Secondary schools and technical colleges teach robotics in groups of two or three. They need a tabletop servo robotic arm that pupils can steer by hand in the first lesson and program later. It picks up small blocks and parts, carries them and sets them down. The sets are stored on shelves and handed out by pupils, so the arm has to be light and compact. School tables may not be drilled or clamped.

Pupils must be able to steer every motion on the unit itself without a computer, and also by phone or over USB. Teachers want one spare channel for a drive of their own, and room for a small sensor at the hand. A technician must be able to change any drive with hand tools.

Schools buy in sets, so price matters: this is a middle-priced product. The maker is a small equipment firm with a general workshop for metal, plastics and finishing. It has ordinary suppliers for machining, mouldings, castings, printing, circuit boards and catalogue parts.

| Target | Limit |
|---|---|
| Volume | 500 a year |
| Payload | 100 g, held level at least 220 mm from the turning axis |
| Objects | up to 50 mm wide |
| Working area | in front and to both sides |
| Space on the table, arm upright | at most 270 x 150 mm |
| Height, arm upright | at most 370 mm |
| Mass | under 1 kg |
| Supply | the maker's existing adapter: 9 V, 3 A (27 W), 5.5 x 2.1 mm plug |
| Duty | pick-and-place work through a 45-minute lesson |
| Place of use | indoors, smooth table, no fixings |

# The design

**1. What 100 g at arm's length asks of each joint**

I set the shoulder 9.7 mm ahead of the turning axis, the upper arm at 60, the forearm at 85 and the grip 92.5 beyond the wrist. The load then hangs 247 mm from the turning axis. The worst case is the arm held level.

| Joint | Payload | Arm's own weight (estimate) | Total |
|---|---|---|---|
| Shoulder | 0.98 N x 0.2375 m = 0.23 N m | 0.37 | 0.60 |
| Elbow | 0.98 N x 0.1775 m = 0.17 N m | 0.22 | 0.39 |
| Wrist | 0.98 N x 0.0925 m = 0.09 N m | 0.05 | 0.14 |

Most of the own weight is the forearm (about 130 g) and the hand (about 115 g).

**2. One size of servo for all five motions**

- A micro servo gives about 0.2 N m at stall. The payload alone takes 0.98 x 0.21 = 0.21 N m at the brief's 220 mm, before the arm's own weight, so it fails.
- A standard-size servo, 40.6 x 20 mm, gives 0.78 N m at stall, 1.3 times the shoulder's need. Using it everywhere means one spare part.
- Its rated torque is only 0.12 N m. A shoulder spring would help, but adds parts and adjustment. I leave it out and accept short spells of work. That misses the full lesson, so before release shoulder, elbow and wrist need servos of this size rated for at least 0.60, 0.39 and 0.14 N m plus what their own extra weight adds, with clutches that still slip near 0.78; their weight, price and draw on the servo rail have to be worked out, and they make a second spare part. Once the claw has gripped, the controller eases it to 0.12 N m; a test must show that this still holds 100 g.

**3. A turntable and three parallel pitch joints**

This lets the hand stay level or tilt as the arm reaches. The alternative is to drive the elbow through rods from a servo at the base. That takes 46 g off a point about 70 mm out, or 0.03 of the 0.60 N m, and adds rods and pivots. The servos stay in the joints.

The forearm's length comes from its two servos. Each reaches 36.5 mm inward from its axis, ears included, so 85 leaves 12 mm between them.

**4. Keeping the tipping moment off the base servo**

About 0.64 N m tips the turret. On the servo's 5.9 mm spline, all of it would go into the servo's own small bushes. Instead the turret's 80 mm disc runs between two fixed rings. Across about 77 mm the moment becomes 0.64 / 0.077 = 8 N at the rim.

- Greased acetal washers of 0.5 mm line the rings, with 0.2 mm end play. An acetal guide ring keeps side play to 0.35 mm each way.
- Drag is about 2 x 8.3 N x 0.0385 m x 0.09 = 0.06 N m, half the servo's rated 0.12.
- A shim between horn and disc, chosen at assembly, takes up the height scatter.

**5. Forks held on both sides**

A link hung on the horn alone would put 3.65 N x 26.5 mm = 0.10 N m of twist on the shoulder servo's horn. Each outer link is therefore a fork, with the horn on one side and a brass bush on a screw at the other. The bush goes in from outside, so the fork slides on first.

Upper arm, forearm and wrist fork are 1.5 mm 5052 sheet, 25 mm wide at the joints. At the upper arm's horn holes, 600 N mm / 123 mm³ gives 5 MPa, or some 20 at stall with the notches. The 2 mm strips beside the forearm's horn windows see about 8 N x 5 mm / 1 mm³ = 40, and the sheet yields at about 190.

**6. Folding back past its own servo**

The arm lies back to 161° to fold compactly.

- The forearm's end then passes the turret's cheek with 1.4 mm to spare. With an upper arm of 58 mm they would touch.
- The upper arm's bridge is notched round the shoulder servo. On the horn side it narrows to 10 mm and rises at 5°, which clears both neighbours by about 1 mm.
- At the bottom, firmware stops the shoulder at 5°, about 1 mm above the ring screws' heads. What coating, bends and servo play leave of these gaps is still to be added up.

**7. A claw for 50 mm blocks with one servo**

Parallel jaws would hold blocks squarely, but need a linkage or slide for each jaw. Two geared fingers on pivots 25 mm apart need only teeth on their roots.

- Ten teeth of module 2.5 fit that spacing. Half the stall torque crosses: 0.39 / 0.0125 = 31 N. Over two 4 mm plates that is 31 / (8 x 2.5 x 0.2) = 8 MPa, or 16 if the right finger alone is blocked. ABS yields at about 40, but the teeth's fatigue needs a test.
- Swinging fingers splay, and a 50 mm block tends to slide out. The rubber core's hollow turns 24° inward near the grip, against an opening of about 29° there, so only some 5° of splay remains. Ribs are there to hold against the rest.

**8. A console that stays put on a bare table**

- The servo hangs 28.5 mm below its ears. With 8 mm feet and a 1.5 mm floor, a deck at 41 leaves 3 mm under it.
- Arm level sideways, about 0.48 N m tips the unit over its near feet and its own weight holds back 0.26. The other 0.22 N m over 87 mm pulls 2.5 N on the far pair. Four suction cups, holding 20 N each, serve as feet.
- The deck, wall and floor take about 72 000 mm² of sheet. In 1 mm steel they would weigh some 280 g more and break the 1 kg limit.
- A metal box shuts in radio, so the deck has a 24 mm acrylic window.
- The forearm's tail can press a caught finger with 54 N, and a slide switch is too slow to find. A latching stop button with a 29 mm head therefore stands beside the window. It reaches 26.5 mm under the deck, where the board leaves only 18, so it passes through a 20 mm hole in the board and ends 3.5 mm above the floor.
- The button's closed contact carries the enable line of the servos' converter, so pressing it, or losing its lead, cuts the servo rail. Once it is twisted free, the controller must send the servos no pulses until the slide switch has been turned off and on.
- Six knobs and six servo sockets cover five drives and the spare channel.

**9. Power and leads**

Five stalled servos would draw 8.25 A at 5 V, or 41 W, against the adapter's 27 W. The servo rail is rated 4.2 A, and a current monitor lowers it when more is asked.

Four leads rise through the deck and roll in a loop under the disc. Three go on past shoulder and elbow. They lie flat, with their width along each axis, so they bend the easy way.

**10. Making 500 a year**

Moulded or cast links would need tools that this volume can't repay.

- Deck, wall, floor and links: laser-cut, then bent or rolled where needed, and powder coated. Running faces are masked.
- Turntable rings: laser-cut 3 mm sheet, recess milled.
- Finger plates, rubber cores, slide washers, guide ring, shim and window pane: laser-cut. Holes in the plates are reamed.
- Root discs, bushes and axles: turned.
- Main board: made and populated as a normal circuit board.
- Bought: servos with horns, clinch standoffs and nuts, spacers, potentiometers, knobs, stop button, suction cups, grommets, clips and screws.

**Assembly**

1. Weld the wall to the deck, and clinch standoffs and nuts into the bent pieces before coating.
2. Fit pane, stop button, base servo, posts and pillars. Centre every servo before its horn goes on.
3. Stack lower ring, washer, shim, guide ring and turret. Screw the turret to its horn, then add the upper washer and ring. Let the rings centre before tightening.
4. Fit the shoulder servo, slide on the upper arm, then add bush and screws. Do the same with the forearm, threading each lead as its servo goes in.
5. Cement each finger into one piece. Slide the right one between the wrist's shelves and push its axle in from below. Fit the claw servo, then the left finger with its axle and horn screws. Join the finished hand to the forearm with horn, bush and screws.
6. Mount the board, plug in the leads, close the floor and push on the knobs.

For service, the floor comes off with eight screws. Holes in the forearm admit a driver to its servo screws. The base servo is the slowest to change, since the turntable must come off.

**Check against the brief**

| Target | Verdict |
|---|---|
| 500 a year | no moulds or dies to repay; hours for 10 arms a week to be worked out |
| 100 g at 220 mm | met for short spells, at 247 mm: 0.60 of the 0.78 N m stall torque |
| 50 mm objects | opening met, 83 mm at the tips; hold to be tested, as deep-set blocks may tilt or slip |
| Front and both sides | met to both sides, 180°; in front the nose leaves at most 247 - 175 = 72 mm of table, and the reach down to it has to be worked out |
| 270 x 150 mm | met, 237 x 130 |
| 370 mm high | met, 327 |
| Under 1 kg | met by estimate with the present servos, 879 g; the stronger ones, the springs and the tail's guard must together add less than 121 g |
| 9 V, 3 A | socket met; the servo rail's limit, on the main board, to be tested |
| 45-minute lesson | missed for unbroken work: shoulder and elbow exceed rated torque in most poses, and so do the wrist with the payload held level and the claw until the controller eases it, so the arm must rest upright and empty between tasks |
| No fixings | met on a smooth table only, 2.5 N on a pair of feet that holds 40 N; hold over a lesson to be tested |
| Hand, phone and USB control | knobs met; phone and USB links, on the main board, to be tested |
| Spare channel, sensor place | met: sixth knob and socket, plate with two 2 mm holes; the current left for a sixth drive must be worked out |
| Drives changed with hand tools | met: screws, nuts, plugs and the leads' clips only |
| Price | not costed; parts and hours must be priced before release |

The model still has the present servos at shoulder, elbow and wrist. These weak spots remain:

- There are no brakes, so the arm sinks when power is cut. Shoulder and elbow need springs after all, still to be sized.
- A finger caught by the forearm's tail, 21.5 mm from the elbow, is pressed with (0.78 + 0.39) / 0.0215 = 54 N until somebody hits the stop button. The forearm's weight still presses with up to 0.39 / 0.0215 = 18 N until it is lifted off by hand. The tail needs a guard, which isn't in the model yet.
- There are no hard stops. Some poses drive the claw into deck or table, and the servo clutches then slip. The firmware must bar them.
- The stop button stands under the arm's sweep. A low, level forearm can lie 8 mm above its head, where no hand can press it; the adapter's plug must then be pulled. A forearm that dips further presses the button itself. The button must move to the wall, clear of the arm.
- Twelve standoffs sit 4 to 5 mm from an edge and need a backing nest when pressed.

design.py (build123d, millimetres) builds the pieces and their assembly, and ends with product, the parts list, where each made piece names the folder of its shop programs. Its other words: bodies: what moves as one, the first standing still; joins: how the copies of a body hold; joints: a tree, each at 0 in the pose drawn; couples: gears, screws, belts and cables; cables: drawn only; order: each copy with the way it comes from, and how far; show: about six seconds of the product at work; yearly: how many are made in a year; spec: the ratings, loads, sizes and flows of such a product; drives: what moves each axis; tools: tool points with their payload. Part 1 of 2:

FILE: design.py
"""A tabletop teaching arm with five servos, folded from 5052 sheet.

The base axis is the z axis and the console's nose points to -y. In each link's own frame x runs along the link,
the servo horns lie on the -y side and the idlers on the +y side.
"""
import math

from build123d import *


# Sheet
T = 1.5
BEND_R = 1.5
BEND_OUT = BEND_R + T
RELIEF_W, RELIEF_DEPTH = 1.5, 1.0
M2_CLEAR, M2_5_CLEAR, M3_CLEAR, M4_CLEAR = 2.4, 2.9, 3.4, 4.5

# Servo; heights count from the bottom of its case
SERVO_L, SERVO_W, SERVO_H = 40.6, 20, 37
SHAFT_OFFSET = 9.7
EAR_Z, EAR_T, EAR_SPAN, EAR_W, EAR_HOLE = 28.5, 3, 53.6, 19, 4.2
EAR_PITCH_L, EAR_PITCH_W = 48.6, 10
OUTLET_Z, OUTLET_W, OUTLET_TIP, OUTLET_H, OUTLET_L = 3.5, 6.6, 5, 3.5, 1.8
EAR_HEAD_D, EAR_SHOULDER_D, EAR_SHOULDER_L = 6, 4, 2.5  # the ear screws' shoulders set a servo within 0.1 and take its torque
BOSS_D, BOSS_Z = 13, 38.5
SPLINE_D, SPLINE_ROOT, SPLINE_TEETH, SPLINE_Z, SHAFT_Z, SHAFT_THREAD = 5.9, 5.4, 25, 41.8, 32.5, 8
HORN_D, HORN_Z = 20, 44.5
HORN_T, HORN_HUB_D, HORN_HUB_Z, HORN_SEAT_Z, HORN_THREAD = 2.5, 9, 38.8, 42.6, 5.5
HORN_PCD, HORN_WINDOW, HORN_CENTRE_HOLE = 14, 21, 8
STANDOFF_D, STANDOFF_L, STANDOFF_AF = 5.4, 12, 6.4
STANDOFF_HEAD = 0.1  # the clinched head stands this much proud of the sheet
CLINCH_HOLE, CLINCH_SHANK = 4.2, 0.9
CLINCH_GRIP = 0.02

# Console
CONSOLE_W, CONSOLE_L, DECK_Z = 130, 237, 41
CONSOLE_R = CONSOLE_W / 2
ROUND_Y = -3  # centre of the round back
FRONT_Y = ROUND_Y + CONSOLE_R - CONSOLE_L
NOSE_Y, NOSE_ANGLE, LIP_Z, LIP_R = -134.5, 28, 6, 6
NOSE_DROP = (NOSE_Y - FRONT_Y) * math.tan(math.radians(NOSE_ANGLE))
FOOT_D = 35
FOOT_H, FOOT_RIM_H, FOOT_BOSS_D, FOOT_BOSS_Z, FOOT_STUD = 8, 0.8, 14, 5, 8
FLOOR_GAP = 0.5
FLOOR_Z = FOOT_H + T
PORT_Y, PORT_Z, PORT_L, PORT_H, PORT_R = -94, 26.5, 75, 13, 2
PLUG_PORT_Z, PLUG_PORT_H = 26.2, 15  # the right window passes the bodies of USB and power plugs
ARCH_Y, ARCH_W, ARCH_R = -74, 24, 2
PANE_W, PANE_T = 36, 2
KNOB_Y, KNOB_PITCH, KNOBS, KNOB_HOLE = -117, 15.8, 6, 7.5
KNOB_D, KNOB_TOP_D, KNOB_H, KNOB_GAP, KNOB_FLUTES, CAP_D = 9.6, 8.2, 11.5, 0.5, 12, 7.6
STOP_AT, STOP_HOLE, STOP_D, STOP_THREAD, STOP_BODY_D, STOP_DEPTH = (38, -84), 16.2, 16, 10, 15, 28
STOP_HEAD_D, STOP_HEAD_H, STOP_COLLAR_D, STOP_COLLAR_H, STOP_NUT_AF, STOP_NUT_T = 29, 20, 20, 8, 19, 8
STOP_BOARD_HOLE, STOP_SOCKET_AT = 20, (-6, -100)  # the button is longer than the gap between deck and board
GROMMET_AT, GROMMET_HOLE, GROMMET_BORE = (-23, 4), 12, 9
CLIP_W, CLIP_L, CLIP_WALL, CLIP_BORE, RAISED_CLIP_BASE = 8, 8, 1, 5.2, 3
DECK_CLIP_Y, DISC_CLIP_ANGLE, UPPER_CLIP_X, FORE_CLIP_X, HAND_CLIP_AT = -18, 44, 26.5, 41, (8, 36)
LEAD_T, LEAD_W, LEAD_LANE = 1.2, 3.6, 1.3
LOOP_R, LOOP_BEND_R, LOOP_Z, LOOP_END = 35, 7, 53.5, 390  # the leads' rolling loop for the base's half turn
FEET = [(side * 43.5, y) for y in (4, -146) for side in (-1, 1)]
KNOB_SPOTS = [((k - (KNOBS - 1) / 2) * KNOB_PITCH, KNOB_Y) for k in range(KNOBS)]

# Main board
BOARD_W, BOARD_L, BOARD_T, BOARD_R, BOARD_HOLE = 126, 76, 1.6, 2, 3.2
BOARD_PITCH_X, BOARD_PITCH_Y = 118, 64
BOARD_STANDOFF_AF, BOARD_SPACER_L = 4.8, 10
BOARD_Z = FLOOR_Z + BOARD_SPACER_L
BOARD_TOP = BOARD_Z + BOARD_T
BOARD_STANDOFF_L = DECK_Z - BOARD_TOP
BOARD_SPOTS = [(i * BOARD_PITCH_X / 2, PORT_Y + j * BOARD_PITCH_Y / 2) for j in (1, -1) for i in (-1, 1)]
POT_BODY_H, POT_BUSH_H, POT_H, POT_SHAFT_D, POT_FLAT, POT_FLAT_L = 6.8, 12, 30, 6, 4.5, 7
KNOB_GRIP = 0.06
POT_LUG_X, POT_LUG_Y = 4.4, 0.5
SOCKET_X = (-49.5, -39.5, -29.5, 29.5, 39.5, 49.5)
SOCKET_Y, SOCKET_L, SOCKET_W, SOCKET_H, SOCKET_BACK = PORT_Y + BOARD_L / 2 - 10.5, 10.5, 9.6, 4.6, 2.5
PLUG_L, PLUG_W, PLUG_H, PLUG_GRIP = 14, 7.8, 2.6, 0.04
JACK_Y, JACK_L, JACK_W, JACK_H = -115, 14.4, 9, 11
JACK_PINS = [(13.7, 0), (7.7, 0), (10.7, 4.7)]

# Turntable
POST_CIRCLE, POST_ANGLE, POST_H, POST_AF, POST_STUD = 100, 30, 15, 5.5, 6
PILLAR_H = DECK_Z - T - FLOOR_Z
RING_D, RING_FLATS, RING_BLEND, RING_BORE, RING_T, RING_GAP = 109, 88, 35, 74, 3, 0.5
# The disc's rim runs with 0.2 of end play, which the washers between the rings set
DISC_D, RECESS_D, RECESS_DEPTH, SLIDE_D, SLIDE_T = 80, 84, 1.1, 83.7, 0.5
GUIDE_BORE, GUIDE_T = 80.4, 1.5
RING_Z = DECK_Z + POST_H
RING_TOP = RING_Z + 2 * RING_T + RING_GAP
DISC_Z = (RING_Z + RING_TOP - T) / 2
SHIM_T = 1.5
CABLE_HOLE_X, CABLE_HOLE_L, CABLE_HOLE_W, CABLE_HOLE_R = 23.5, 9, 14, 1
GUARD_WALL, GUARD_LIP = 0.8, 1.2  # a grommet lines that hole
POSTS = [(i * POST_CIRCLE / 2 * math.cos(math.radians(POST_ANGLE)), j * POST_CIRCLE / 2 * math.sin(math.radians(POST_ANGLE)))
         for j in (-1, 1) for i in (-1, 1)]

# Links
LINK_W = 25
INNER_Y, OUTER_Y = 25.5, 28  # outer faces of turret and forearm; of upper arm and wrist fork
SERVO_Y = STANDOFF_L + EAR_Z + EAR_T - INNER_Y
SHOULDER_H = 17.5
CHEEK_L, CHEEK_ROOT_L, CHEEK_R, CHEEK_WAIST_Z, CHEEK_FLARE = 57, 51, 5, 5.5, 2.5
IDLER_CHEEK_W = 24  # a PH1 blade passes it to the shoulder servo's front screws
CHEEK_REAR_R = 9  # lets the forearm's tail pass
UPPER_L, UPPER_WEB_Z, UPPER_WEB_SPAN = 60, 14.5, (17, 41)
# Toward the horn plate the web rises and narrows, to pass between shoulder servo and forearm with the arm laid back
UPPER_WEB_SLOPE, UPPER_NECK_SPAN, UPPER_NOTCH_X, UPPER_NOTCH_Y = 5, (35.5, 45.5), 30, (19.5, -2, -7)
TIE_X, TIE_HOLE = 25, 3.2
FORE_L, FORE_TAIL, FORE_WEB_L, FORE_WEB_Z = 85, 22.5, 42, 14
FORE_HORN_TAIL = 21.5  # the horn plate's tail sweeps past the upper arm's neck and the turret's cheek
DRIVER_HOLE = 4.8  # passes the 4.5 blade of a PH1 driver
BUSH_HOLE, BUSH_D, BUSH_BORE, BUSH_L, BUSH_NOSE_D, BUSH_NOSE_L, BUSH_TAPER_L = 5, 4.92, 3.1, 3.6, 4, 0.7, 0.6
LEAD_IN = 0.3

# Wrist bracket
WEB_X, SHELF_Z, NECK_W, NECK_FLARE = 24.5, 12, 16, 5
SHELF_X, SHELF_W, SHELF_R, PLATFORM_L = 54, 53, 4, 57.6
UPRIGHT_X, UPRIGHT_Y, UPRIGHT_W, UPRIGHT_Z, UPRIGHT_R = 60, 1.5, 47, 54.5, 4
UPRIGHT_HOLES, UPRIGHT_HOLE = [(-9.5, 48), (2.5, 48)], 2
HUB_DRIVER_HOLE, SHELF_AXLE_HOLE = 4.6, 5.1
CLAW_X = 43.5

# Fingers; u runs along the closed finger from its pivot, v outward
MODULE, TEETH, PRESSURE_ANGLE, BACKLASH = 2.5, 10, 25, 0.25
PIVOT_Y = MODULE * TEETH / 2
ROOT_R, TIP_R = PIVOT_Y - 1.25 * MODULE, PIVOT_Y + MODULE
LEFT_FIRST_TOOTH, SECTOR_TEETH = 63, 7
RIGHT_FIRST_TOOTH = LEFT_FIRST_TOOTH + 180 / TEETH
PLATE_T, CORE_T, HUB_T, HUB_D = 4, 5, 3, 20
BLADE_BACK = [(6.5, 6.3), (27, 8.8), (50, 0), (60, -6.5), (60, -10), (49, -10)]
BLADE_HOLLOW = [(27, -4), (7.5, -4.5)]
CORE_BACK = [(10, 6.7), (27, 8.8), (50, 0), (61.5, -7.5), (61.5, -PIVOT_Y), (49, -PIVOT_Y)]
CORE_HOLLOW = [(27, -6.5), (10, -6.7)]
RIBS, RIB_DEPTH, RIB_RAMP = 10, 1.5, 0.6  # in the rubber's hollow; the ramp is a share of the pitch
GRIP_AT = CORE_BACK[-1]
TIP_ROUND = 1.5
FINGER_SCREWS = [(25.5, 1.8), (48.5, -5.2)]
SLEEVE_D = 4.5
AXLE_HOLE, AXLE_D, AXLE_BORE, AXLE_L = 5, 4.9, 3.1, 24
THRUST_T, HEAD_HOLE = 3.5, 4.4  # 0.5 clear of each shelf
THRUST_BOSS_D, THRUST_BOSS_L = 9, 1.5
HUB_Z = CORE_T / 2 + PLATE_T

YAW, UPPER_RISE, FORE_RISE, HAND_RISE, CLAW_OPEN = 223, 161, 43, -20.5, 23

TOP = (Align.CENTER, Align.CENTER, Align.MAX)
BOTTOM = (Align.CENTER, Align.CENTER, Align.MIN)


def polar(radius, angle):
    return radius * math.cos(math.radians(angle)), radius * math.sin(math.radians(angle))


def ear_spots(shaft_x=0, way=1):
    """The four ear holes of a servo whose shaft is at shaft_x and whose short end points along way."""
    return [(shaft_x + way * (i * EAR_PITCH_L / 2 - SHAFT_OFFSET), j * EAR_PITCH_W / 2) for i in (1, -1) for j in (1, -1)]


def horn_spots(angle=0):
    return [polar(HORN_PCD / 2, angle + 90 * k) for k in range(4)]


def corners(sketch, test):
    return [v for v in sketch.vertices() if test(v.X, v.Y)]


def near(a, b):
    return abs(a - b) < 1e-4


def bend_section(centre, start, angle=90):
    """A bend seen along its axis, from the angle start about its centre."""
    with BuildSketch() as section:
        Circle(BEND_OUT)
        Circle(BEND_R, mode=Mode.SUBTRACT)
        Polygon((0, 0), polar(3 * BEND_OUT, start), polar(3 * BEND_OUT, start + angle), align=None, mode=Mode.INTERSECT)
    return Pos(*centre) * section.sketch


def bend_reliefs(start, end, height):
    """What a plate loses where its edge is bent over from start to end: all above height, and a round-ended relief at each end."""
    with BuildSketch() as room:
        with Locations((start, height)):
            Rectangle(end - start, LINK_W, align=Align.MIN)
        with Locations(*[(x, height - RELIEF_DEPTH + LINK_W / 2) for x in (start - RELIEF_W / 2, end + RELIEF_W / 2)]):
            SlotOverall(LINK_W, RELIEF_W, rotation=90)
    return room.sketch


def horn_holes():
    with BuildSketch() as holes:
        Circle(HORN_CENTRE_HOLE / 2)
        with Locations(*horn_spots()):
            Circle(M2_CLEAR / 2)
    return holes.sketch


def side_plane(y):
    """The plane of a side plate whose outer face is at y; the plate is extruded by T from it."""
    return Plane.XZ.offset(-y if y > 0 else -y - T)


# ---------------------------------------------------------------- console

def console_plan(inset, front):
    with BuildSketch() as plan:
        with Locations((0, ROUND_Y)):
            Circle(CONSOLE_R - inset)
            Rectangle(CONSOLE_W - 2 * inset, ROUND_Y - front, align=(Align.CENTER, Align.MAX))
    return plan.sketch


def servo_window():
    """Standard-size servo window, with a notch at each end for the lead outlets."""
    with BuildSketch() as window:
        Rectangle(SERVO_W + 0.6, SERVO_L + 0.6)
        base, tip, end = OUTLET_W / 2 + 0.3, OUTLET_TIP / 2 + 0.2, SERVO_L / 2 + 0.3
        Polygon((base, -end), (base, end), (tip, end + OUTLET_L), (-tip, end + OUTLET_L),
                (-base, end), (-base, -end), (-tip, -end - OUTLET_L), (tip, -end - OUTLET_L))
    return window.sketch


DECK_FLAT_Y = NOSE_Y + BEND_OUT * math.tan(math.radians(NOSE_ANGLE / 2))
BASE_EARS = [(y, x) for x, y in ear_spots()]


def deck_sketch():
    with BuildSketch() as deck:
        add(console_plan(0, DECK_FLAT_Y))
        with BuildSketch(mode=Mode.SUBTRACT) as arch:
            with Locations((0, ARCH_Y)):
                Circle(ARCH_W / 2)
                Rectangle(ARCH_W, ARCH_W / 2, align=(Align.CENTER, Align.MAX))
            fillet(arch.vertices().group_by(Axis.Y)[0], ARCH_R)
        with Locations((0, -SHAFT_OFFSET)):
            add(servo_window(), mode=Mode.SUBTRACT)
        with Locations(*BASE_EARS, *POSTS):
            Circle(M3_CLEAR / 2, mode=Mode.SUBTRACT)
        with Locations(*BOARD_SPOTS):
            Circle(CLINCH_HOLE / 2, mode=Mode.SUBTRACT)
        with Locations(*KNOB_SPOTS):
            Circle(KNOB_HOLE / 2, mode=Mode.SUBTRACT)
        with Locations(GROMMET_AT):
            Circle(GROMMET_HOLE / 2, mode=Mode.SUBTRACT)
        with Locations(STOP_AT):
            Circle(STOP_HOLE / 2, mode=Mode.SUBTRACT)
    return deck.sketch


def under_nose(depth, radius):
    """Side view (y, z) of all that lies depth under the top of deck, nose and lip."""
    first = depth * math.tan(math.radians(NOSE_ANGLE / 2))
    second = depth * math.tan(math.radians((90 - NOSE_ANGLE) / 2))
    with BuildSketch() as side:
        Polygon((CONSOLE_R, LIP_Z), (CONSOLE_R, DECK_Z - depth), (NOSE_Y + first, DECK_Z - depth),
                (FRONT_Y + depth, DECK_Z - NOSE_DROP - second), (FRONT_Y + depth, LIP_Z), align=None)
        fillet(corners(side, lambda y, z: y < 0 and z > LIP_Z + 1), radius)
    return side.sketch


def make_deck():
    with BuildPart() as deck:
        extrude(Plane.XY.offset(DECK_Z - T) * deck_sketch(), T)
        with BuildSketch(Plane.YZ):
            add(under_nose(0, BEND_OUT))
            add(under_nose(T, BEND_R), mode=Mode.SUBTRACT)
            with Locations((DECK_FLAT_Y, 0)):
                Rectangle(CONSOLE_L, 2 * DECK_Z, align=Align.MIN, mode=Mode.SUBTRACT)
        extrude(amount=CONSOLE_R, both=True)
        fillet(deck.edges().filter_by(Axis.Y).group_by(Axis.Z)[0], LIP_R)
    return deck.part


def wall_side(right):
    """The straight part of the wall, seen from the side, with the window for the board's sockets."""
    height, middle = (PLUG_PORT_H, PLUG_PORT_Z) if right else (PORT_H, PORT_Z)
    with BuildSketch() as side:
        add(under_nose(T, BEND_R))
        with Locations((ROUND_Y, FOOT_H)):
            Rectangle(CONSOLE_L, DECK_Z, align=(Align.MAX, Align.MIN), mode=Mode.INTERSECT)
        with Locations((PORT_Y, middle)):
            RectangleRounded(PORT_L, height, PORT_R, mode=Mode.SUBTRACT)
    return side.sketch


WALL_H = DECK_Z - T - FOOT_H


def make_wall():
    """Welded under the deck's edge and dressed flush."""
    with BuildPart() as wall:
        with BuildSketch(Plane.XY.offset(FOOT_H)):
            with Locations((0, ROUND_Y)):
                Circle(CONSOLE_R)
                Circle(CONSOLE_R - T, mode=Mode.SUBTRACT)
                Rectangle(CONSOLE_W, CONSOLE_R, align=(Align.CENTER, Align.MIN), mode=Mode.INTERSECT)
        extrude(amount=WALL_H)
        for x in (-CONSOLE_R, CONSOLE_R - T):
            extrude(Plane.YZ.offset(x) * wall_side(x > 0), T, dir=(1, 0, 0))
    return wall.part


def make_floor():
    """Screwed to pillars and board spacers; it comes off with the feet and lays the board open."""
    with BuildPart() as floor:
        with BuildSketch() as plan:
            add(console_plan(T + FLOOR_GAP, FRONT_Y + T + FLOOR_GAP))
            fillet(plan.vertices().group_by(Axis.Y)[0], 2)
            with Locations(*POSTS, *BOARD_SPOTS):
                Circle(M3_CLEAR / 2, mode=Mode.SUBTRACT)
            with Locations(*FEET):
                Circle(M4_CLEAR / 2, mode=Mode.SUBTRACT)
        extrude(amount=T)
    return floor.part


def make_window_pane():
    with BuildPart() as pane:
        with BuildSketch():
            RectangleRounded(PANE_W, PANE_W, 3)
        extrude(amount=PANE_T)
    return pane.part


def make_main_board():
    with BuildPart() as board:
        with BuildSketch():
            RectangleRounded(BOARD_W, BOARD_L, BOARD_R)
            with GridLocations(BOARD_PITCH_X, BOARD_PITCH_Y, 2, 2):
                Circle(BOARD_HOLE / 2, mode=Mode.SUBTRACT)
            with Locations(*[(x + side * POT_LUG_X, y - PORT_Y + POT_LUG_Y) for x, y in KNOB_SPOTS for side in (-1, 1)]):
                SlotOverall(2.1, 1.8, rotation=90, mode=Mode.SUBTRACT)
            with Locations(*[(BOARD_W / 2 - back, JACK_Y - PORT_Y + aside) for back, aside in JACK_PINS]):
                Circle(1.6 / 2, mode=Mode.SUBTRACT)
            with Locations((STOP_AT[0], STOP_AT[1] - PORT_Y)):
                Circle(STOP_BOARD_HOLE / 2, mode=Mode.SUBTRACT)
        extrude(amount=BOARD_T)
    return board.part


# ---------------------------------------------------------------- turntable

def ring_sketch():
    with BuildSketch() as ring:
        Circle(RING_D / 2)
        Rectangle(2 * RING_D, RING_FLATS, mode=Mode.INTERSECT)
        fillet(corners(ring, lambda x, y: abs(y) > 1), RING_BLEND)
        Circle(RING_BORE / 2, mode=Mode.SUBTRACT)
        with Locations(*POSTS):
            Circle(M3_CLEAR / 2, mode=Mode.SUBTRACT)
    return ring.sketch


def make_turntable_ring():
    """Two of these, recess to recess, shut in the turret's rim, its slide washers and the guide ring."""
    with BuildPart() as ring:
        extrude(ring_sketch(), RING_T)
        with Locations((0, 0, RING_T)):
            Cylinder(RECESS_D / 2, RECESS_DEPTH, align=TOP, mode=Mode.SUBTRACT)
    return ring.part


def make_slide_washer():
    """Runs in silicone grease: with the payload at full reach both washers drag 0.06 N m."""
    with BuildPart() as washer:
        with BuildSketch():
            Circle(SLIDE_D / 2)
            Circle(RING_BORE / 2, mode=Mode.SUBTRACT)
        extrude(amount=SLIDE_T)
    return washer.part


def make_guide_ring():
    """The turntable's radial bearing: it lies in both recesses, centres the rings on each other and takes side loads
    off the base servo's shaft. The rings are tightened last, once they have centred on the turret."""
    with BuildPart() as ring:
        with BuildSketch():
            Circle(SLIDE_D / 2)
            Circle(GUIDE_BORE / 2, mode=Mode.SUBTRACT)
        extrude(amount=GUIDE_T)
    return ring.part


def make_horn_shim():
    """Lies between turret and base horn. The gap from horn to slide washer is gauged at assembly, and a shim of 1.2 or 2
    is taken where it fits better; the deck's spring takes the rest."""
    with BuildPart() as shim:
        with BuildSketch():
            Circle(HORN_D / 2)
            add(horn_holes(), mode=Mode.SUBTRACT)
        extrude(amount=SHIM_T)
    return shim.part


TURRET_BEND_Y = INNER_Y - BEND_OUT


def cable_hole(grown):
    with BuildSketch() as hole:
        RectangleRounded(CABLE_HOLE_L + 2 * grown, CABLE_HOLE_W + 2 * grown, CABLE_HOLE_R + grown)
    return hole.sketch


def disc_sketch():
    """What stays flat of the turret; both cheeks are cut from its rim and folded up."""
    with BuildSketch() as disc:
        Circle(DISC_D / 2)
        for x, y, length, align in ((0, -TURRET_BEND_Y, CHEEK_ROOT_L, Align.MAX), (SHAFT_OFFSET, TURRET_BEND_Y, IDLER_CHEEK_W, Align.MIN)):
            with Locations((x, y)):
                Rectangle(length + 2 * RELIEF_W, DISC_D, align=(Align.CENTER, align), mode=Mode.SUBTRACT)
                with GridLocations(length + RELIEF_W, 0, 2, 1):
                    SlotOverall(2 * RELIEF_DEPTH + RELIEF_W, RELIEF_W, rotation=90, mode=Mode.SUBTRACT)
        with Locations((0, -INNER_Y - 1)):
            Rectangle(DISC_D, DISC_D, align=(Align.CENTER, Align.MAX), mode=Mode.SUBTRACT)
        add(horn_holes(), mode=Mode.SUBTRACT)
        with Locations((CABLE_HOLE_X, 0)):
            add(cable_hole(GUARD_WALL), mode=Mode.SUBTRACT)
    return disc.sketch


def servo_cheek_sketch():
    root, half, top = CHEEK_ROOT_L / 2, CHEEK_L / 2, SHOULDER_H + LINK_W / 2
    right = [(root, BEND_OUT), (root, CHEEK_WAIST_Z), (half, CHEEK_WAIST_Z + CHEEK_FLARE), (half, top)]
    with BuildSketch() as cheek:
        Polygon(*right, *[(-x, z) for x, z in reversed(right)], align=None)
        fillet(corners(cheek, lambda x, z: near(z, top) and near(x, half)), CHEEK_R)
        fillet(corners(cheek, lambda x, z: near(z, top) and near(x, -half)), CHEEK_REAR_R)
        with Locations((SHAFT_OFFSET, SHOULDER_H)):
            Circle(HORN_WINDOW / 2, mode=Mode.SUBTRACT)
            with Locations(*ear_spots()):
                Circle(STANDOFF_D / 2, mode=Mode.SUBTRACT)
    return cheek.sketch


def idler_cheek_sketch():
    with BuildSketch() as cheek:
        with Locations((SHAFT_OFFSET, BEND_OUT)):
            Rectangle(IDLER_CHEEK_W, SHOULDER_H + LINK_W / 2 - BEND_OUT, align=(Align.CENTER, Align.MIN))
        fillet(cheek.vertices().group_by(Axis.Y)[-1], CHEEK_R)
        with Locations((SHAFT_OFFSET, SHOULDER_H)):
            Circle(CLINCH_HOLE / 2, mode=Mode.SUBTRACT)
    return cheek.sketch


def make_turret():
    with BuildPart() as turret:
        extrude(disc_sketch(), T)
        extrude(Plane.YZ * bend_section((-TURRET_BEND_Y, BEND_OUT), 180), CHEEK_ROOT_L / 2, both=True)
        extrude(Plane.YZ.offset(SHAFT_OFFSET) * bend_section((TURRET_BEND_Y, BEND_OUT), 270), IDLER_CHEEK_W / 2, both=True)
        extrude(side_plane(-INNER_Y) * servo_cheek_sketch(), T)
        extrude(side_plane(INNER_Y) * idler_cheek_sketch(), T)
    return turret.part


# ---------------------------------------------------------------- arm

UPPER_BEND_Y, UPPER_BEND_Z = OUTER_Y - BEND_OUT, UPPER_WEB_Z - BEND_OUT
UPPER_NECK_Z = UPPER_BEND_Z + 2 * UPPER_BEND_Y * math.tan(math.radians(UPPER_WEB_SLOPE))
UPPER_WEB_HALF = UPPER_BEND_Y / math.cos(math.radians(UPPER_WEB_SLOPE))
UPPER_WEB = (Pos(0, 0, (UPPER_BEND_Z + UPPER_NECK_Z) / 2) * Rot(-UPPER_WEB_SLOPE, 0, 0)) * Pos(0, 0, BEND_R)


def upper_plate():
    with BuildSketch() as plate:
        with Locations((UPPER_L / 2, 0)):
            SlotCenterToCenter(UPPER_L, LINK_W)
    return plate.sketch


def upper_horn_sketch():
    start, end = UPPER_NECK_SPAN
    with BuildSketch() as side:
        add(upper_plate())
        with Locations((start, 0)):
            Rectangle(end - start, UPPER_NECK_Z, align=Align.MIN)
        fillet(corners(side, lambda x, z: near(z, LINK_W / 2) and start - 1 < x < end + 1), 1)
        with Locations((0, 0), (UPPER_L, 0)):
            add(horn_holes(), mode=Mode.SUBTRACT)
    return side.sketch


def upper_idler_sketch():
    start, end = UPPER_WEB_SPAN
    with BuildSketch() as side:
        add(upper_plate())
        add(bend_reliefs(start, end, UPPER_BEND_Z), mode=Mode.SUBTRACT)
        with Locations((0, 0), (UPPER_L, 0)):
            Circle(BUSH_HOLE / 2, mode=Mode.SUBTRACT)
        with Locations((TIE_X, EAR_PITCH_W / 2), (TIE_X, -EAR_PITCH_W / 2)):
            Circle(TIE_HOLE / 2, mode=Mode.SUBTRACT)
    return side.sketch


def upper_web_sketch():
    (start, end), (neck_start, neck_end), (y1, y2, y3), half = UPPER_WEB_SPAN, UPPER_NECK_SPAN, UPPER_NOTCH_Y, UPPER_WEB_HALF
    with BuildSketch() as web:
        Polygon((neck_end, -half), (end, half), (start, half), (start, y1), (UPPER_NOTCH_X, y1), (UPPER_NOTCH_X, y2), (neck_start, y3),
                (neck_start, -half), align=None)
        fillet(corners(web, lambda x, y: abs(y) < half - 1), 1)
    return web.sketch


def make_upper_arm():
    with BuildPart() as arm:
        extrude(UPPER_WEB * upper_web_sketch(), T)
        for (start, end), section in ((UPPER_WEB_SPAN, bend_section((UPPER_BEND_Y, UPPER_BEND_Z), 0, 90 - UPPER_WEB_SLOPE)),
                                      (UPPER_NECK_SPAN, bend_section((-UPPER_BEND_Y, UPPER_NECK_Z), 90 - UPPER_WEB_SLOPE, 90 + UPPER_WEB_SLOPE))):
            extrude(Plane.YZ.offset(start) * section, end - start)
        extrude(side_plane(-OUTER_Y) * upper_horn_sketch(), T)
        extrude(side_plane(OUTER_Y) * upper_idler_sketch(), T)
    return arm.part


FORE_BEND_Y, FORE_BEND_Z = INNER_Y - BEND_OUT, FORE_WEB_Z - BEND_OUT
FORE_WEB_SPAN = ((FORE_L - FORE_WEB_L) / 2, (FORE_L + FORE_WEB_L) / 2)
FORE_EARS = ear_spots(0, -1) + ear_spots(FORE_L, 1)


def fore_side_sketch(driven):
    with BuildSketch() as side:
        with Locations((FORE_L / 2, 0)):
            SlotOverall(FORE_L + 2 * (FORE_HORN_TAIL if driven else FORE_TAIL), LINK_W)
        add(bend_reliefs(*FORE_WEB_SPAN, FORE_BEND_Z), mode=Mode.SUBTRACT)
        with Locations((0, 0), (FORE_L, 0)):
            Circle((HORN_WINDOW if driven else CLINCH_HOLE) / 2, mode=Mode.SUBTRACT)
        with Locations(*FORE_EARS):
            Circle((STANDOFF_D if driven else DRIVER_HOLE) / 2, mode=Mode.SUBTRACT)
    return side.sketch


def make_forearm():
    with BuildPart() as arm:
        with BuildSketch(Plane.YZ.offset(FORE_L / 2)):
            with Locations((0, FORE_WEB_Z - T / 2)):
                Rectangle(2 * FORE_BEND_Y, T)
            add(bend_section((FORE_BEND_Y, FORE_BEND_Z), 0))
            add(bend_section((-FORE_BEND_Y, FORE_BEND_Z), 90))
        extrude(amount=FORE_WEB_L / 2, both=True)
        extrude(side_plane(-INNER_Y) * fore_side_sketch(True), T)
        extrude(side_plane(INNER_Y) * fore_side_sketch(False), T)
    return arm.part


BUSH_OUTLINE = [(BUSH_NOSE_D, BUSH_L), (BUSH_NOSE_D, BUSH_L - BUSH_NOSE_L), (BUSH_D, BUSH_L - BUSH_NOSE_L - BUSH_TAPER_L), (BUSH_D, 0)]


def make_idler_bush():
    """Goes in from outside once the fork is on: its taper centres the outer link, and its nose enters the inner link and
    seats on the clinch nut's shank. The outer link turns on it, 0.5 clear of the screw's head."""
    with BuildPart() as bush:
        with BuildSketch(Plane.XZ):
            Polygon((BUSH_BORE / 2, 0), *[(d / 2, z) for d, z in reversed(BUSH_OUTLINE)], (BUSH_BORE / 2, BUSH_L), align=None)
        revolve(axis=Axis.Z)
    return bush.part


# ---------------------------------------------------------------- wrist and claw

FORK_BEND_X, FORK_BEND_Y = WEB_X - BEND_R, OUTER_Y - BEND_OUT
SHELF_BEND_X, SHELF_BEND_Z = WEB_X + BEND_OUT, SHELF_Z - BEND_OUT
SHELF_ROOT_W = 2 * FORK_BEND_Y - 2
UPRIGHT_BEND_X, UPRIGHT_BEND_Z = UPRIGHT_X - BEND_OUT, SHELF_Z + BEND_R
CLAW_PIVOTS = [(CLAW_X, PIVOT_Y), (CLAW_X, -PIVOT_Y)]
CLAW_EARS = [(CLAW_X + y, PIVOT_Y + x) for x, y in ear_spots()]


def wrist_web_sketch():
    """Seen along the link (y, z); its corners are relieved between the four bends."""
    with BuildSketch() as web:
        Rectangle(2 * FORK_BEND_Y, NECK_W)
        Rectangle(SHELF_ROOT_W, 2 * SHELF_BEND_Z)
    return web.sketch


def fork_cheek_sketch(driven):
    upper = [(FORK_BEND_X, NECK_W / 2), (FORK_BEND_X - NECK_FLARE, LINK_W / 2), (0, LINK_W / 2)]
    with BuildSketch() as cheek:
        Polygon(*upper, *[(x, -z) for x, z in reversed(upper)], align=None)
        fillet(corners(cheek, lambda x, z: near(x, FORK_BEND_X - NECK_FLARE)), CHEEK_R)
        Circle(LINK_W / 2)
        if driven:
            add(horn_holes(), mode=Mode.SUBTRACT)
        else:
            Circle(BUSH_HOLE / 2, mode=Mode.SUBTRACT)
    return cheek.sketch


def shelf_outline(centre_y, width):
    left, right, root = centre_y + width / 2, centre_y - width / 2, SHELF_ROOT_W / 2
    with BuildSketch() as shelf:
        Polygon((SHELF_BEND_X, root), (SHELF_BEND_X, -root), (SHELF_BEND_X + 2, right), (SHELF_X, right), (SHELF_X, left),
                (SHELF_BEND_X + 2, left), align=None)
        fillet(corners(shelf, lambda x, y: x > SHELF_BEND_X + 1), SHELF_R)
    return shelf.sketch


def upper_shelf_sketch():
    with BuildSketch() as shelf:
        add(shelf_outline(PIVOT_Y - SHAFT_OFFSET, PLATFORM_L))
        with Locations((UPRIGHT_BEND_X, UPRIGHT_Y)):
            Rectangle(UPRIGHT_BEND_X - CLAW_X, UPRIGHT_W, align=(Align.MAX, Align.CENTER))
        with Locations((CLAW_X, PIVOT_Y)):
            Circle(HORN_WINDOW / 2, mode=Mode.SUBTRACT)
        with Locations((CLAW_X, -PIVOT_Y)):
            Circle(AXLE_BORE / 2, mode=Mode.SUBTRACT)
        with Locations(*CLAW_EARS):
            Circle(STANDOFF_D / 2, mode=Mode.SUBTRACT)
    return shelf.sketch


def lower_shelf_sketch():
    with BuildSketch() as shelf:
        add(shelf_outline(0, SHELF_W))
        with Locations(*CLAW_PIVOTS):
            Circle(SHELF_AXLE_HOLE / 2, mode=Mode.SUBTRACT)
        with Locations((CLAW_X, PIVOT_Y)):
            with Locations(*horn_spots(LEFT_FIRST_TOOTH + CLAW_OPEN)):
                Circle(HUB_DRIVER_HOLE / 2, mode=Mode.SUBTRACT)
    return shelf.sketch


def upright_sketch():
    """The plate for a camera or a sensor, seen along the link (y, z)."""
    with BuildSketch() as plate:
        with Locations((UPRIGHT_Y, UPRIGHT_BEND_Z)):
            Rectangle(UPRIGHT_W, UPRIGHT_Z - UPRIGHT_BEND_Z, align=(Align.CENTER, Align.MIN))
        fillet(plate.vertices().group_by(Axis.Y)[-1], UPRIGHT_R)
        with Locations(*UPRIGHT_HOLES):
            Circle(UPRIGHT_HOLE / 2, mode=Mode.SUBTRACT)
    return plate.sketch


def make_wrist_bracket():
    with BuildPart() as bracket:
        extrude(Plane.YZ.offset(WEB_X) * wrist_web_sketch(), T)
        for side, start in ((1, 0), (-1, 270)):
            extrude(bend_section((FORK_BEND_X, side * FORK_BEND_Y), start), NECK_W / 2, both=True)
            extrude(side_plane(side * OUTER_Y) * fork_cheek_sketch(side < 0), T)
        for side, start in ((1, 90), (-1, 180)):
            extrude(Plane.XZ * bend_section((SHELF_BEND_X, side * SHELF_BEND_Z), start), SHELF_ROOT_W / 2, both=True)
        extrude(Plane.XY.offset(SHELF_Z - T) * upper_shelf_sketch(), T)
        extrude(Plane.XY.offset(-SHELF_Z) * lower_shelf_sketch(), T)
        extrude(Plane.XZ.offset(-UPRIGHT_Y) * bend_section((UPRIGHT_BEND_X, UPRIGHT_BEND_Z), 270), UPRIGHT_W / 2, both=True)
        extrude(Plane.YZ.offset(UPRIGHT_X - T) * upright_sketch(), T)
    return bracket.part


def tooth_sketch():
    """One involute tooth on the x axis; each flank is an arc through three points of the involute."""
    base = PIVOT_Y * math.cos(math.radians(PRESSURE_ANGLE))

    def involute(radius):
        roll = math.acos(base / radius)
        return math.tan(roll) - roll

    def half(radius):
        return math.degrees((math.pi * MODULE - BACKLASH) / (4 * PIVOT_Y) + involute(PIVOT_Y) - involute(radius))

    radii = (base, (PIVOT_Y + TIP_R) / 2 - MODULE / 4, TIP_R)
    with BuildSketch() as tooth:
        with BuildLine():
            for side in (-1, 1):
                Line((0, 0), polar(base, side * half(base)))
                ThreePointArc(*[polar(r, side * half(r)) for r in radii])
            Line(polar(TIP_R, -half(TIP_R)), polar(TIP_R, half(TIP_R)))
        make_face()
    return tooth.sketch


def blade_sketch(back, hollow):
    """A finger's outline: straight back, tip and grip, and a hollow arc from the grip to the root."""
    with BuildSketch() as blade:
        with BuildLine():
            Polyline(hollow[-1], *back)
            ThreePointArc(back[-1], *hollow)
        make_face()
        fillet(blade.vertices().group_by(Axis.X)[-1], TIP_ROUND)
    return blade.sketch


def finger_outline(first_tooth):
    with BuildSketch() as finger:
        Circle(ROOT_R)
        with PolarLocations(0, SECTOR_TEETH, first_tooth, SECTOR_TEETH * 360 / TEETH):
            add(tooth_sketch())
        add(blade_sketch(BLADE_BACK, BLADE_HOLLOW))
    return finger.sketch


def finger_plate(first_tooth, driven):
    with BuildPart() as plate:
        extrude(finger_outline(first_tooth), PLATE_T, dir=(0, 0, 1))
        Hole(AXLE_HOLE / 2)
        with Locations(*FINGER_SCREWS):
            Hole(M2_5_CLEAR / 2)
        if driven:
            with Locations(*horn_spots(first_tooth)):
                Hole(M2_CLEAR / 2)
    return plate.part


def make_left_finger_plate():
    return finger_plate(LEFT_FIRST_TOOTH, True)


def make_right_finger_plate():
    """Its teeth stand half a pitch from the left finger's; both plates of a finger mesh and share the load."""
    return finger_plate(RIGHT_FIRST_TOOTH, False)


def rib_grooves():
    """The grooves between the ribs of a core's hollow, each with its long ramp toward the tip."""
    hollow = Edge.make_three_point_arc(GRIP_AT, *CORE_HOLLOW)
    with BuildSketch() as grooves:
        for k in range(RIBS):
            front, rear, deepest = hollow @ (k / RIBS), hollow @ ((k + 0.95) / RIBS), (k + RIB_RAMP) / RIBS
            inward = (hollow % deepest).cross(Vector(0, 0, 1)) * RIB_DEPTH
            Polygon(*[(p.X, p.Y) for p in (front, hollow @ deepest + inward, rear, hollow @ deepest - inward)], align=None)
    return grooves.sketch


def make_finger_core():
    """Rubber of 60 Shore A, 2.5 proud of the plates all along the grip; sleeves keep the screws from crushing it. A wide block
    is pinched by a rib on each side and lies against the next, so that the splayed fingers don't squeeze it out."""
    with BuildPart() as core:
        with BuildSketch():
            add(blade_sketch(CORE_BACK, CORE_HOLLOW))
            add(rib_grooves(), mode=Mode.SUBTRACT)
            with Locations(*FINGER_SCREWS):
                Circle(SLEEVE_D / 2, mode=Mode.SUBTRACT)
        extrude(amount=CORE_T)
    return core.part


def hub_blank(diameter, thickness, screw_hole):
    with BuildPart() as hub:
        Cylinder(diameter / 2, thickness, align=BOTTOM)
        Hole(AXLE_HOLE / 2)
        chamfer(hub.edges().filter_by(GeomType.CIRCLE), LEAD_IN)
        with Locations(*horn_spots()):
            Hole(screw_hole / 2)
    return hub.part


def make_root_spacer():
    return hub_blank(2 * ROOT_R, CORE_T, M2_CLEAR)


def make_hub_disc():
    """Between the left finger's root and the claw's horn; no wider than the root, so the right finger's teeth pass it."""
    return hub_blank(2 * ROOT_R, HUB_T, M2_CLEAR)


def make_thrust_disc():
    """Below each finger's root, and above the right one's; the claw's horn screws go in through the left one's holes.
    Its boss is cemented to the finger, and keeps the rim off the other finger's teeth wherever the right finger floats."""
    with BuildPart() as disc:
        Cylinder(HUB_D / 2, THRUST_T - THRUST_BOSS_L, align=BOTTOM)
        Cylinder(THRUST_BOSS_D / 2, THRUST_T, align=BOTTOM)
        Hole(AXLE_HOLE / 2)
        bottom, shoulder, top = disc.edges().filter_by(GeomType.CIRCLE).group_by(Axis.Z)
        chamfer([*bottom, shoulder.sort_by(SortBy.RADIUS)[-1], *top], LEAD_IN)
        with Locations(*horn_spots()):
            Hole(HEAD_HOLE / 2)
    return disc.part


def make_finger_axle():
    """Goes in from below through shelf and finger, on one long screw. The left one clamps the horn to the servo's shaft and
    turns in the lower shelf; the right one is clamped to the upper shelf by a lock nut. Both float in the lower shelf,
    so the gap between the shelves needn't be exact."""
    with BuildPart() as axle:
        Cylinder(AXLE_D / 2, AXLE_L, align=BOTTOM)
        chamfer(axle.edges().filter_by(GeomType.CIRCLE), LEAD_IN)
        Hole(AXLE_BORE / 2)
    return axle.part


# ---------------------------------------------------------------- bought parts

def make_servo_case():
    """Standard-size servo. The origin is under its shaft, and its short end points to +x."""
    far, short = -SERVO_L / 2 - SHAFT_OFFSET, SERVO_L / 2 - SHAFT_OFFSET
    with BuildPart() as case:
        with BuildSketch(Plane.XZ):
            Polygon((far, 0), (short, 0), (short, SERVO_H), (far + 7, SERVO_H), (far, SERVO_H - 3), align=None)
        extrude(amount=SERVO_W / 2, both=True)
        chamfer(case.edges(), 0.4)
        with BuildSketch(Plane.XY.offset(EAR_Z)) as ears:
            with Locations((-SHAFT_OFFSET, 0)):
                Rectangle(EAR_SPAN, EAR_W)
            chamfer(ears.vertices(), 1.8)
            with Locations(*ear_spots()):
                Circle(EAR_HOLE / 2, mode=Mode.SUBTRACT)
        extrude(amount=EAR_T)
        with BuildSketch(Plane.XZ):
            with Locations((-SHAFT_OFFSET, EAR_Z + EAR_T)):
                Trapezoid(EAR_SPAN - 1, 2.2, 30, align=(Align.CENTER, Align.MIN))
        extrude(amount=0.75, both=True)
        with BuildSketch(Plane.XY.offset(OUTLET_Z)):
            for end, way in ((far, -1), (short, 1)):
                tip = end + way * OUTLET_L
                Polygon((end, -way * OUTLET_W / 2), (tip, -way * OUTLET_TIP / 2), (tip, way * OUTLET_TIP / 2), (end, way * OUTLET_W / 2), align=None)
        extrude(amount=OUTLET_H / 2, both=True)
        with Locations((far - OUTLET_L, 0, OUTLET_Z), (short + OUTLET_L, 0, OUTLET_Z)):
            Box(2 * OUTLET_L, 4, 1.5, mode=Mode.SUBTRACT)
        Cylinder(BOSS_D / 2, BOSS_Z, align=BOTTOM)
        with Locations((0, 0, SHAFT_Z - 0.3)):
            Cylinder(SPLINE_D / 2 + 0.05, BOSS_Z, align=BOTTOM, mode=Mode.SUBTRACT)
    return case.part


def spline_sketch():
    """25-tooth servo spline."""
    with BuildSketch() as spline:
        Polygon(*[polar((SPLINE_ROOT if k % 2 else SPLINE_D) / 2, k * 180 / SPLINE_TEETH) for k in range(2 * SPLINE_TEETH)], align=None)
    return spline.sketch


def make_servo_output():
    with BuildPart() as output:
        with Locations((0, 0, SHAFT_Z)):
            Cylinder(SPLINE_D / 2, HORN_HUB_Z - SHAFT_Z, align=BOTTOM)
        extrude(Plane.XY.offset(HORN_HUB_Z) * spline_sketch(), SPLINE_Z - HORN_HUB_Z)
        with Locations((0, 0, SPLINE_Z)):
            Cylinder(3 / 2, SHAFT_THREAD, align=TOP, mode=Mode.SUBTRACT)
    return output.part


def make_servo_horn():
    with BuildPart() as horn:
        with Locations((0, 0, HORN_Z)):
            Cylinder(HORN_D / 2, HORN_T, align=TOP)
            Cylinder(HORN_HUB_D / 2, HORN_Z - HORN_HUB_Z, align=TOP)
            with Locations(*horn_spots()):
                Cylinder(2.7, HORN_THREAD, align=TOP)
                Hole(2 / 2)
            CounterBoreHole(3.2 / 2, 6.2 / 2, HORN_Z - HORN_SEAT_Z)
        extrude(Plane.XY.offset(HORN_HUB_Z) * spline_sketch(), SPLINE_Z - HORN_HUB_Z, mode=Mode.SUBTRACT)
    return horn.part


def pan_screw(d, length, head=None):
    """ISO 7045, with its cross recess."""
    head_d, head_h = head or {2: (4, 1.6), 2.5: (5, 2.1), 3: (5.6, 2.4)}[d]
    tip = 0.12 * d
    with BuildPart() as screw:
        with BuildSketch(Plane.XZ):
            with BuildLine():
                Polyline((0.29 * head_d, head_h), (0, head_h), (0, -length), (d / 2 - tip, -length), (d / 2, tip - length), (d / 2, 0),
                         (head_d / 2, 0), (head_d / 2, 0.4 * head_h))
                RadiusArc((head_d / 2, 0.4 * head_h), (0.29 * head_d, head_h), -0.4 * head_d)
            make_face()
        revolve(axis=Axis.Z)
        with BuildSketch(Plane.XY.offset(head_h)):
            Rectangle(0.52 * head_d, 0.13 * head_d)
            Rectangle(0.13 * head_d, 0.52 * head_d)
        extrude(amount=-0.55 * head_h, mode=Mode.SUBTRACT)
    return screw.part


def make_ear_screw():
    with BuildPart() as screw:
        add(pan_screw(*M3_X8, head=(EAR_HEAD_D, 2.4)))
        Cylinder(EAR_SHOULDER_D / 2, EAR_SHOULDER_L, align=TOP)
        chamfer(screw.edges().filter_by_position(Axis.Z, -EAR_SHOULDER_L - 0.01, -EAR_SHOULDER_L + 0.01).sort_by(SortBy.LENGTH)[-1], LEAD_IN)
    return screw.part


def hexagon(across_flats, height):
    with BuildPart() as bar:
        with BuildSketch():
            RegularPolygon(across_flats / 2, 6, major_radius=False)
        extrude(amount=height)
    return bar.part


def make_nut():
    with BuildPart() as nut:
        add(hexagon(5, 2))
        Hole(2.5 / 2)
    return nut.part


def lock_nut(d):
    """ISO 10511."""
    across_flats, flats_h, height = {3: (5.5, 2.4, 4), 4: (7, 2.9, 5)}[d]
    with BuildPart() as nut:
        add(hexagon(across_flats, flats_h))
        Cylinder(across_flats / 2 - 0.15, height, align=BOTTOM)
        Hole(d / 2)
    return nut.part


def make_clinch_nut():
    with BuildPart() as nut:
        Cylinder(6.3 / 2, 1.5, align=BOTTOM)
        Cylinder(CLINCH_HOLE / 2, CLINCH_SHANK, align=TOP)
        Hole(3 / 2)
    return nut.part


def tube(outside, bore, length):
    with BuildPart() as ring:
        Cylinder(outside / 2, length, align=BOTTOM)
        Hole(bore / 2)
    return ring.part


def clinch_standoff(hole, across_flats, length):
    """Blind self-clinching standoff; z = 0 is the sheet's outer face."""
    with BuildPart() as standoff:
        with Locations((0, 0, -STANDOFF_HEAD)):
            add(hexagon(across_flats, STANDOFF_HEAD))
        Cylinder((hole + CLINCH_GRIP) / 2, T + 0.5, align=BOTTOM)
        Cylinder((hole - CLINCH_GRIP) / 2, length, align=BOTTOM)
        with Locations((0, 0, length)):
            Cylinder(3 / 2, 8, align=TOP, mode=Mode.SUBTRACT)
    return standoff.part


def male_female_spacer(length):
    with BuildPart() as spacer:
        add(hexagon(POST_AF, length))
        Cylinder(3 / 2, POST_STUD, align=TOP)
        with Locations((0, 0, length)):
            Cylinder(3 / 2, 7, align=TOP, mode=Mode.SUBTRACT)
    return spacer.part


def make_pillar():
    with BuildPart() as pillar:
        add(hexagon(POST_AF, PILLAR_H))
        with Locations((0, 0, 0), (0, 0, PILLAR_H - 8)):
            Cylinder(3 / 2, 8, align=BOTTOM, mode=Mode.SUBTRACT)
    return pillar.part


def make_foot():
    """Suction cup with a moulded-in M4 stud. With the arm level sideways or back, its weight lies beyond the feet, and the far
    pair holds the console down with up to 3 N of its 40; it wants a smooth table."""
    with BuildPart() as foot:
        with BuildSketch(Plane.XZ):
            Polygon((0, 0), (FOOT_D / 2, 0), (FOOT_D / 2, FOOT_RIM_H), (FOOT_BOSS_D / 2, FOOT_BOSS_Z), (FOOT_BOSS_D / 2, FOOT_H), (4 / 2, FOOT_H),
                    (4 / 2, FOOT_H + FOOT_STUD), (0, FOOT_H + FOOT_STUD), align=None)
        revolve(axis=Axis.Z)
    return foot.part


def ratchet_clip(base, depth):
    """Its lid ratchets down on one to four leads, so that no pull reaches plugs or servos; drawn in one piece."""
    with BuildPart() as clip:
        Box(CLIP_W, CLIP_L, base, align=TOP)
        Box(CLIP_BORE + 2 * CLIP_WALL, CLIP_L, base + depth + CLIP_WALL, align=TOP)
        with Locations((0, 0, -base)):
            Box(CLIP_BORE, CLIP_L, depth, align=TOP, mode=Mode.SUBTRACT)
    return clip.part


def make_cable_clip():
    return ratchet_clip(CLIP_WALL, CLIP_BORE)


def make_raised_clip():
    """In the upper arm: its base holds the leads inboard of the forearm's tail and the turret's cheek, which sweep past it."""
    return ratchet_clip(RAISED_CLIP_BASE, LEAD_W)


def make_turret_grommet():
    with BuildPart() as grommet:
        extrude(cable_hole(GUARD_WALL + GUARD_LIP), T / 2 + GUARD_WALL, both=True)
        extrude(cable_hole(GUARD_WALL + GUARD_LIP) - cable_hole(GUARD_WALL), T / 2, both=True, mode=Mode.SUBTRACT)
        extrude(cable_hole(0), T + GUARD_WALL, both=True, mode=Mode.SUBTRACT)
        fillet(grommet.edges().group_by(Axis.Z)[0] + grommet.edges().group_by(Axis.Z)[-1], GUARD_WALL / 2)
    return grommet.part


def make_grommet():
    with BuildPart() as grommet:
        Cylinder(GROMMET_HOLE / 2 + 2, T + 3)
        fillet(grommet.edges().filter_by(GeomType.CIRCLE), 1)
        Cylinder(GROMMET_HOLE, T, mode=Mode.SUBTRACT)
        Cylinder(GROMMET_HOLE / 2, T)
        Hole(GROMMET_BORE / 2)
    return grommet.part


def make_potentiometer_body():
    with BuildPart() as body:
        with Locations((0, POT_LUG_Y)):
            Box(9.8, 12, POT_BODY_H, align=BOTTOM)
        Cylinder(6.9 / 2, POT_BUSH_H, align=BOTTOM)
        with Locations((0, 0, 2)):
            Cylinder(POT_SHAFT_D / 2 + 0.03, POT_BUSH_H, align=BOTTOM, mode=Mode.SUBTRACT)
    return body.part


def shaft_flat_sketch():
    """The knob's socket for a 6 mm potentiometer shaft; it presses on the flat."""
    with BuildSketch() as shaft:
        Circle(POT_SHAFT_D / 2)
        with Locations((0, POT_FLAT - KNOB_GRIP - POT_SHAFT_D / 2)):
            Rectangle(POT_SHAFT_D, POT_SHAFT_D, align=(Align.CENTER, Align.MIN), mode=Mode.SUBTRACT)
    return shaft.sketch


def make_potentiometer_shaft():
    with BuildPart() as shaft:
        with Locations((0, 0, 2)):
            Cylinder(POT_SHAFT_D / 2, POT_H - 2, align=BOTTOM)
        with Locations((0, POT_FLAT - POT_SHAFT_D / 2, POT_H)):
            Box(POT_SHAFT_D, POT_SHAFT_D, POT_FLAT_L, align=(Align.CENTER, Align.MIN, Align.MAX), mode=Mode.SUBTRACT)
    return shaft.part


KNOB_Z = DECK_Z + KNOB_GAP
KNOB_SOCKET = BOARD_TOP + POT_H - KNOB_Z
CAP_SEAT = 0.8

def make_knob():
    with BuildPart() as knob:
        Cone(KNOB_D / 2, KNOB_TOP_D / 2, KNOB_H, align=BOTTOM)
        lean = math.degrees(math.atan((KNOB_D - KNOB_TOP_D) / 2 / KNOB_H))
        with PolarLocations(KNOB_D / 2 + 0.1, KNOB_FLUTES):
            with Locations(Pos(0, 0, 1) * Rot(0, -lean, 0)):
                Cylinder(0.45, KNOB_H, align=BOTTOM, mode=Mode.SUBTRACT)
        Cylinder(POT_SHAFT_D / 2, KNOB_SOCKET - POT_FLAT_L + 0.5, align=BOTTOM, mode=Mode.SUBTRACT)
        extrude(shaft_flat_sketch(), KNOB_SOCKET, mode=Mode.SUBTRACT)
        with Locations((0, 0, KNOB_H)):
            Cylinder(CAP_D / 2 - 1, CAP_SEAT, align=TOP, mode=Mode.SUBTRACT)
    return knob.part


def make_knob_cap():
    """The knob's push-in cap, notched for the pointer."""
    with BuildPart() as cap:
        Cylinder(CAP_D / 2, 0.6, align=BOTTOM)
        fillet(cap.edges().sort_by(Axis.Z)[-1], 0.5)
        Cylinder(CAP_D / 2 - 1, CAP_SEAT, align=TOP)
        with Locations((0, -1, 0)):
            Box(1.1, CAP_D, 1, align=(Align.CENTER, Align.MAX, Align.MIN), mode=Mode.SUBTRACT)
    return cap.part


def make_stop_button():
    """Latching stop button, freed by a twist; z = 0 is the deck's top."""
    with BuildPart() as button:
        with BuildSketch(Plane.XZ):
            Polygon((0, -STOP_DEPTH), (STOP_BODY_D / 2, -STOP_DEPTH), (STOP_BODY_D / 2, -STOP_THREAD), (STOP_D / 2, -STOP_THREAD), (STOP_D / 2, 0),
                    (STOP_COLLAR_D / 2, 0), (STOP_COLLAR_D / 2, STOP_COLLAR_H), (STOP_HEAD_D / 2, STOP_COLLAR_H + 2),
                    (STOP_HEAD_D / 2, STOP_HEAD_H - 3), (STOP_HEAD_D / 2 - 3, STOP_HEAD_H), (0, STOP_HEAD_H), align=None)
        revolve(axis=Axis.Z)
    return button.part


def make_stop_nut():
    with BuildPart() as nut:
        add(hexagon(STOP_NUT_AF, STOP_NUT_T))
        Hole(STOP_D / 2)
    return nut.part


def plug_sketch(width):
    """Three-pin servo plug at 2.54 mm pitch, seen from its end; two chamfers key it."""
    with BuildSketch() as plug:
        with Locations((0, SOCKET_H / 2)):
            Rectangle(width, PLUG_H)
        chamfer(plug.vertices().group_by(Axis.Y)[-1], 0.7)
    return plug.sketch


def make_servo_socket():
    with BuildPart() as socket:
        Box(SOCKET_W, SOCKET_L, SOCKET_H, align=(Align.CENTER, Align.MIN, Align.MIN))
        extrude(Plane.XZ.offset(-SOCKET_BACK) * plug_sketch(PLUG_W - PLUG_GRIP), -SOCKET_L, mode=Mode.SUBTRACT)
    return socket.part


def make_servo_plug():
    with BuildPart() as plug:
        extrude(Plane.XZ.offset(-SOCKET_BACK) * plug_sketch(PLUG_W), -PLUG_L)
    return plug.part


def make_power_socket():
    """Barrel socket for a 5.5 x 2.1 mm plug; its mouth is at x = 0 and faces +x."""
    with BuildPart() as jack:
        Box(JACK_L, JACK_W, JACK_H, align=(Align.MAX, Align.CENTER, Align.MIN))
        with BuildSketch(Plane.YZ):
            with Locations((0, 6.5)):
                Circle(6.4 / 2)
                Circle(2 / 2, mode=Mode.SUBTRACT)
        extrude(amount=-9.5, mode=Mode.SUBTRACT)
    return jack.part


# ---------------------------------------------------------------- frames

FLIP = Rot(180, 0, 0)
TO_HORN, TO_IDLER = Rot(90, 0, 0), Rot(-90, 0, 0)  # turn +z to -y, to +y
WORLD = Location()
TURRET = Pos(0, 0, DISC_Z) * Rot(0, 0, YAW)
SHOULDER = TURRET * Pos(SHAFT_OFFSET, 0, SHOULDER_H)
UPPER = SHOULDER * Rot(0, -UPPER_RISE, 0)
ELBOW = UPPER * Pos(UPPER_L, 0, 0)
FORE = ELBOW * Rot(0, UPPER_RISE - FORE_RISE, 0)
WRIST = FORE * Pos(FORE_L, 0, 0)
HAND = WRIST * Rot(0, FORE_RISE - HAND_RISE, 0)
LEFT = HAND * Pos(CLAW_X, PIVOT_Y, 0) * Rot(0, 0, CLAW_OPEN)
RIGHT = HAND * Pos(CLAW_X, -PIVOT_Y, 0) * Rot(0, 0, -CLAW_OPEN) * FLIP
LEFT_HUB, RIGHT_HUB = LEFT * Rot(0, 0, LEFT_FIRST_TOOTH), RIGHT * Rot(0, 0, RIGHT_FIRST_TOOTH) * FLIP
PITCH_SERVO = Pos(0, SERVO_Y, 0) * TO_HORN
CLAW_SERVO = Pos(0, 0, SHELF_Z - T + STANDOFF_L + EAR_Z + EAR_T) * FLIP

# Base, shoulder, elbow, wrist and claw, in this order
CASES = [Pos(0, 0, DECK_Z - EAR_Z) * Rot(0, 0, 90), SHOULDER * PITCH_SERVO, FORE * PITCH_SERVO * Rot(0, 0, 180), WRIST * PITCH_SERVO,
         HAND * Pos(CLAW_X, PIVOT_Y, 0) * CLAW_SERVO * Rot(0, 0, -90)]
OUTPUTS = [Pos(0, 0, DECK_Z - EAR_Z) * Rot(0, 0, YAW), UPPER * PITCH_SERVO, ELBOW * PITCH_SERVO, HAND * PITCH_SERVO, LEFT_HUB * CLAW_SERVO]
IDLERS = [axis * Pos(0, INNER_Y, 0) * TO_IDLER for axis in (SHOULDER, FORE, WRIST)]
FINGER_BOLTS = [LEFT * Pos(u, v) for u, v in FINGER_SCREWS] + [RIGHT * Pos(u, v) * FLIP for u, v in FINGER_SCREWS]
AXLES = [OUTPUTS[4] * Pos(0, 0, HORN_SEAT_Z), HAND * Pos(CLAW_X, -PIVOT_Y, SHELF_Z - T) * FLIP]
BUSH_TOP = BUSH_L - T + CLINCH_SHANK
# Under the deck, under the disc, in upper arm and forearm, and on the claw servo's back
CLIPS = [Pos(GROMMET_AT[0], DECK_CLIP_Y, DECK_Z - T), TURRET * Rot(0, 0, DISC_CLIP_ANGLE) * Pos(CABLE_HOLE_X, 0, 0),
         UPPER * Pos(UPPER_CLIP_X, OUTER_Y - T, 0) * TO_IDLER * Rot(0, 0, -90), FORE * Pos(FORE_CLIP_X, INNER_Y - T, 0) * TO_IDLER * Rot(0, 0, -90),
         HAND * Pos(CLAW_X - SERVO_W / 2, *HAND_CLIP_AT) * Rot(135, 0, 0) * Rot(0, 90, 0)]
STANDOFF_Z = EAR_Z + EAR_T + STANDOFF_L
STOP_SOCKET = Pos(*STOP_SOCKET_AT, BOARD_Z) * FLIP * Rot(0, 0, -90)  # under the board, its mouth toward +x
M3_X6, M3_X8, M3_X10, M3_X12, M3_X30 = (3, 6), (3, 8), (3, 10), (3, 12), (3, 30)
M2_5_X16, M2_X6, M2_X8, M2_X20 = (2.5, 16), (2, 6), (2, 8), (2, 20)

if __name__ == "__main__":
    case, output, horn = make_servo_case(), make_servo_output(), make_servo_horn()
    m3x6, m3x8, m3x10, m3x12, m3x30 = (pan_screw(*size) for size in (M3_X6, M3_X8, M3_X10, M3_X12, M3_X30))
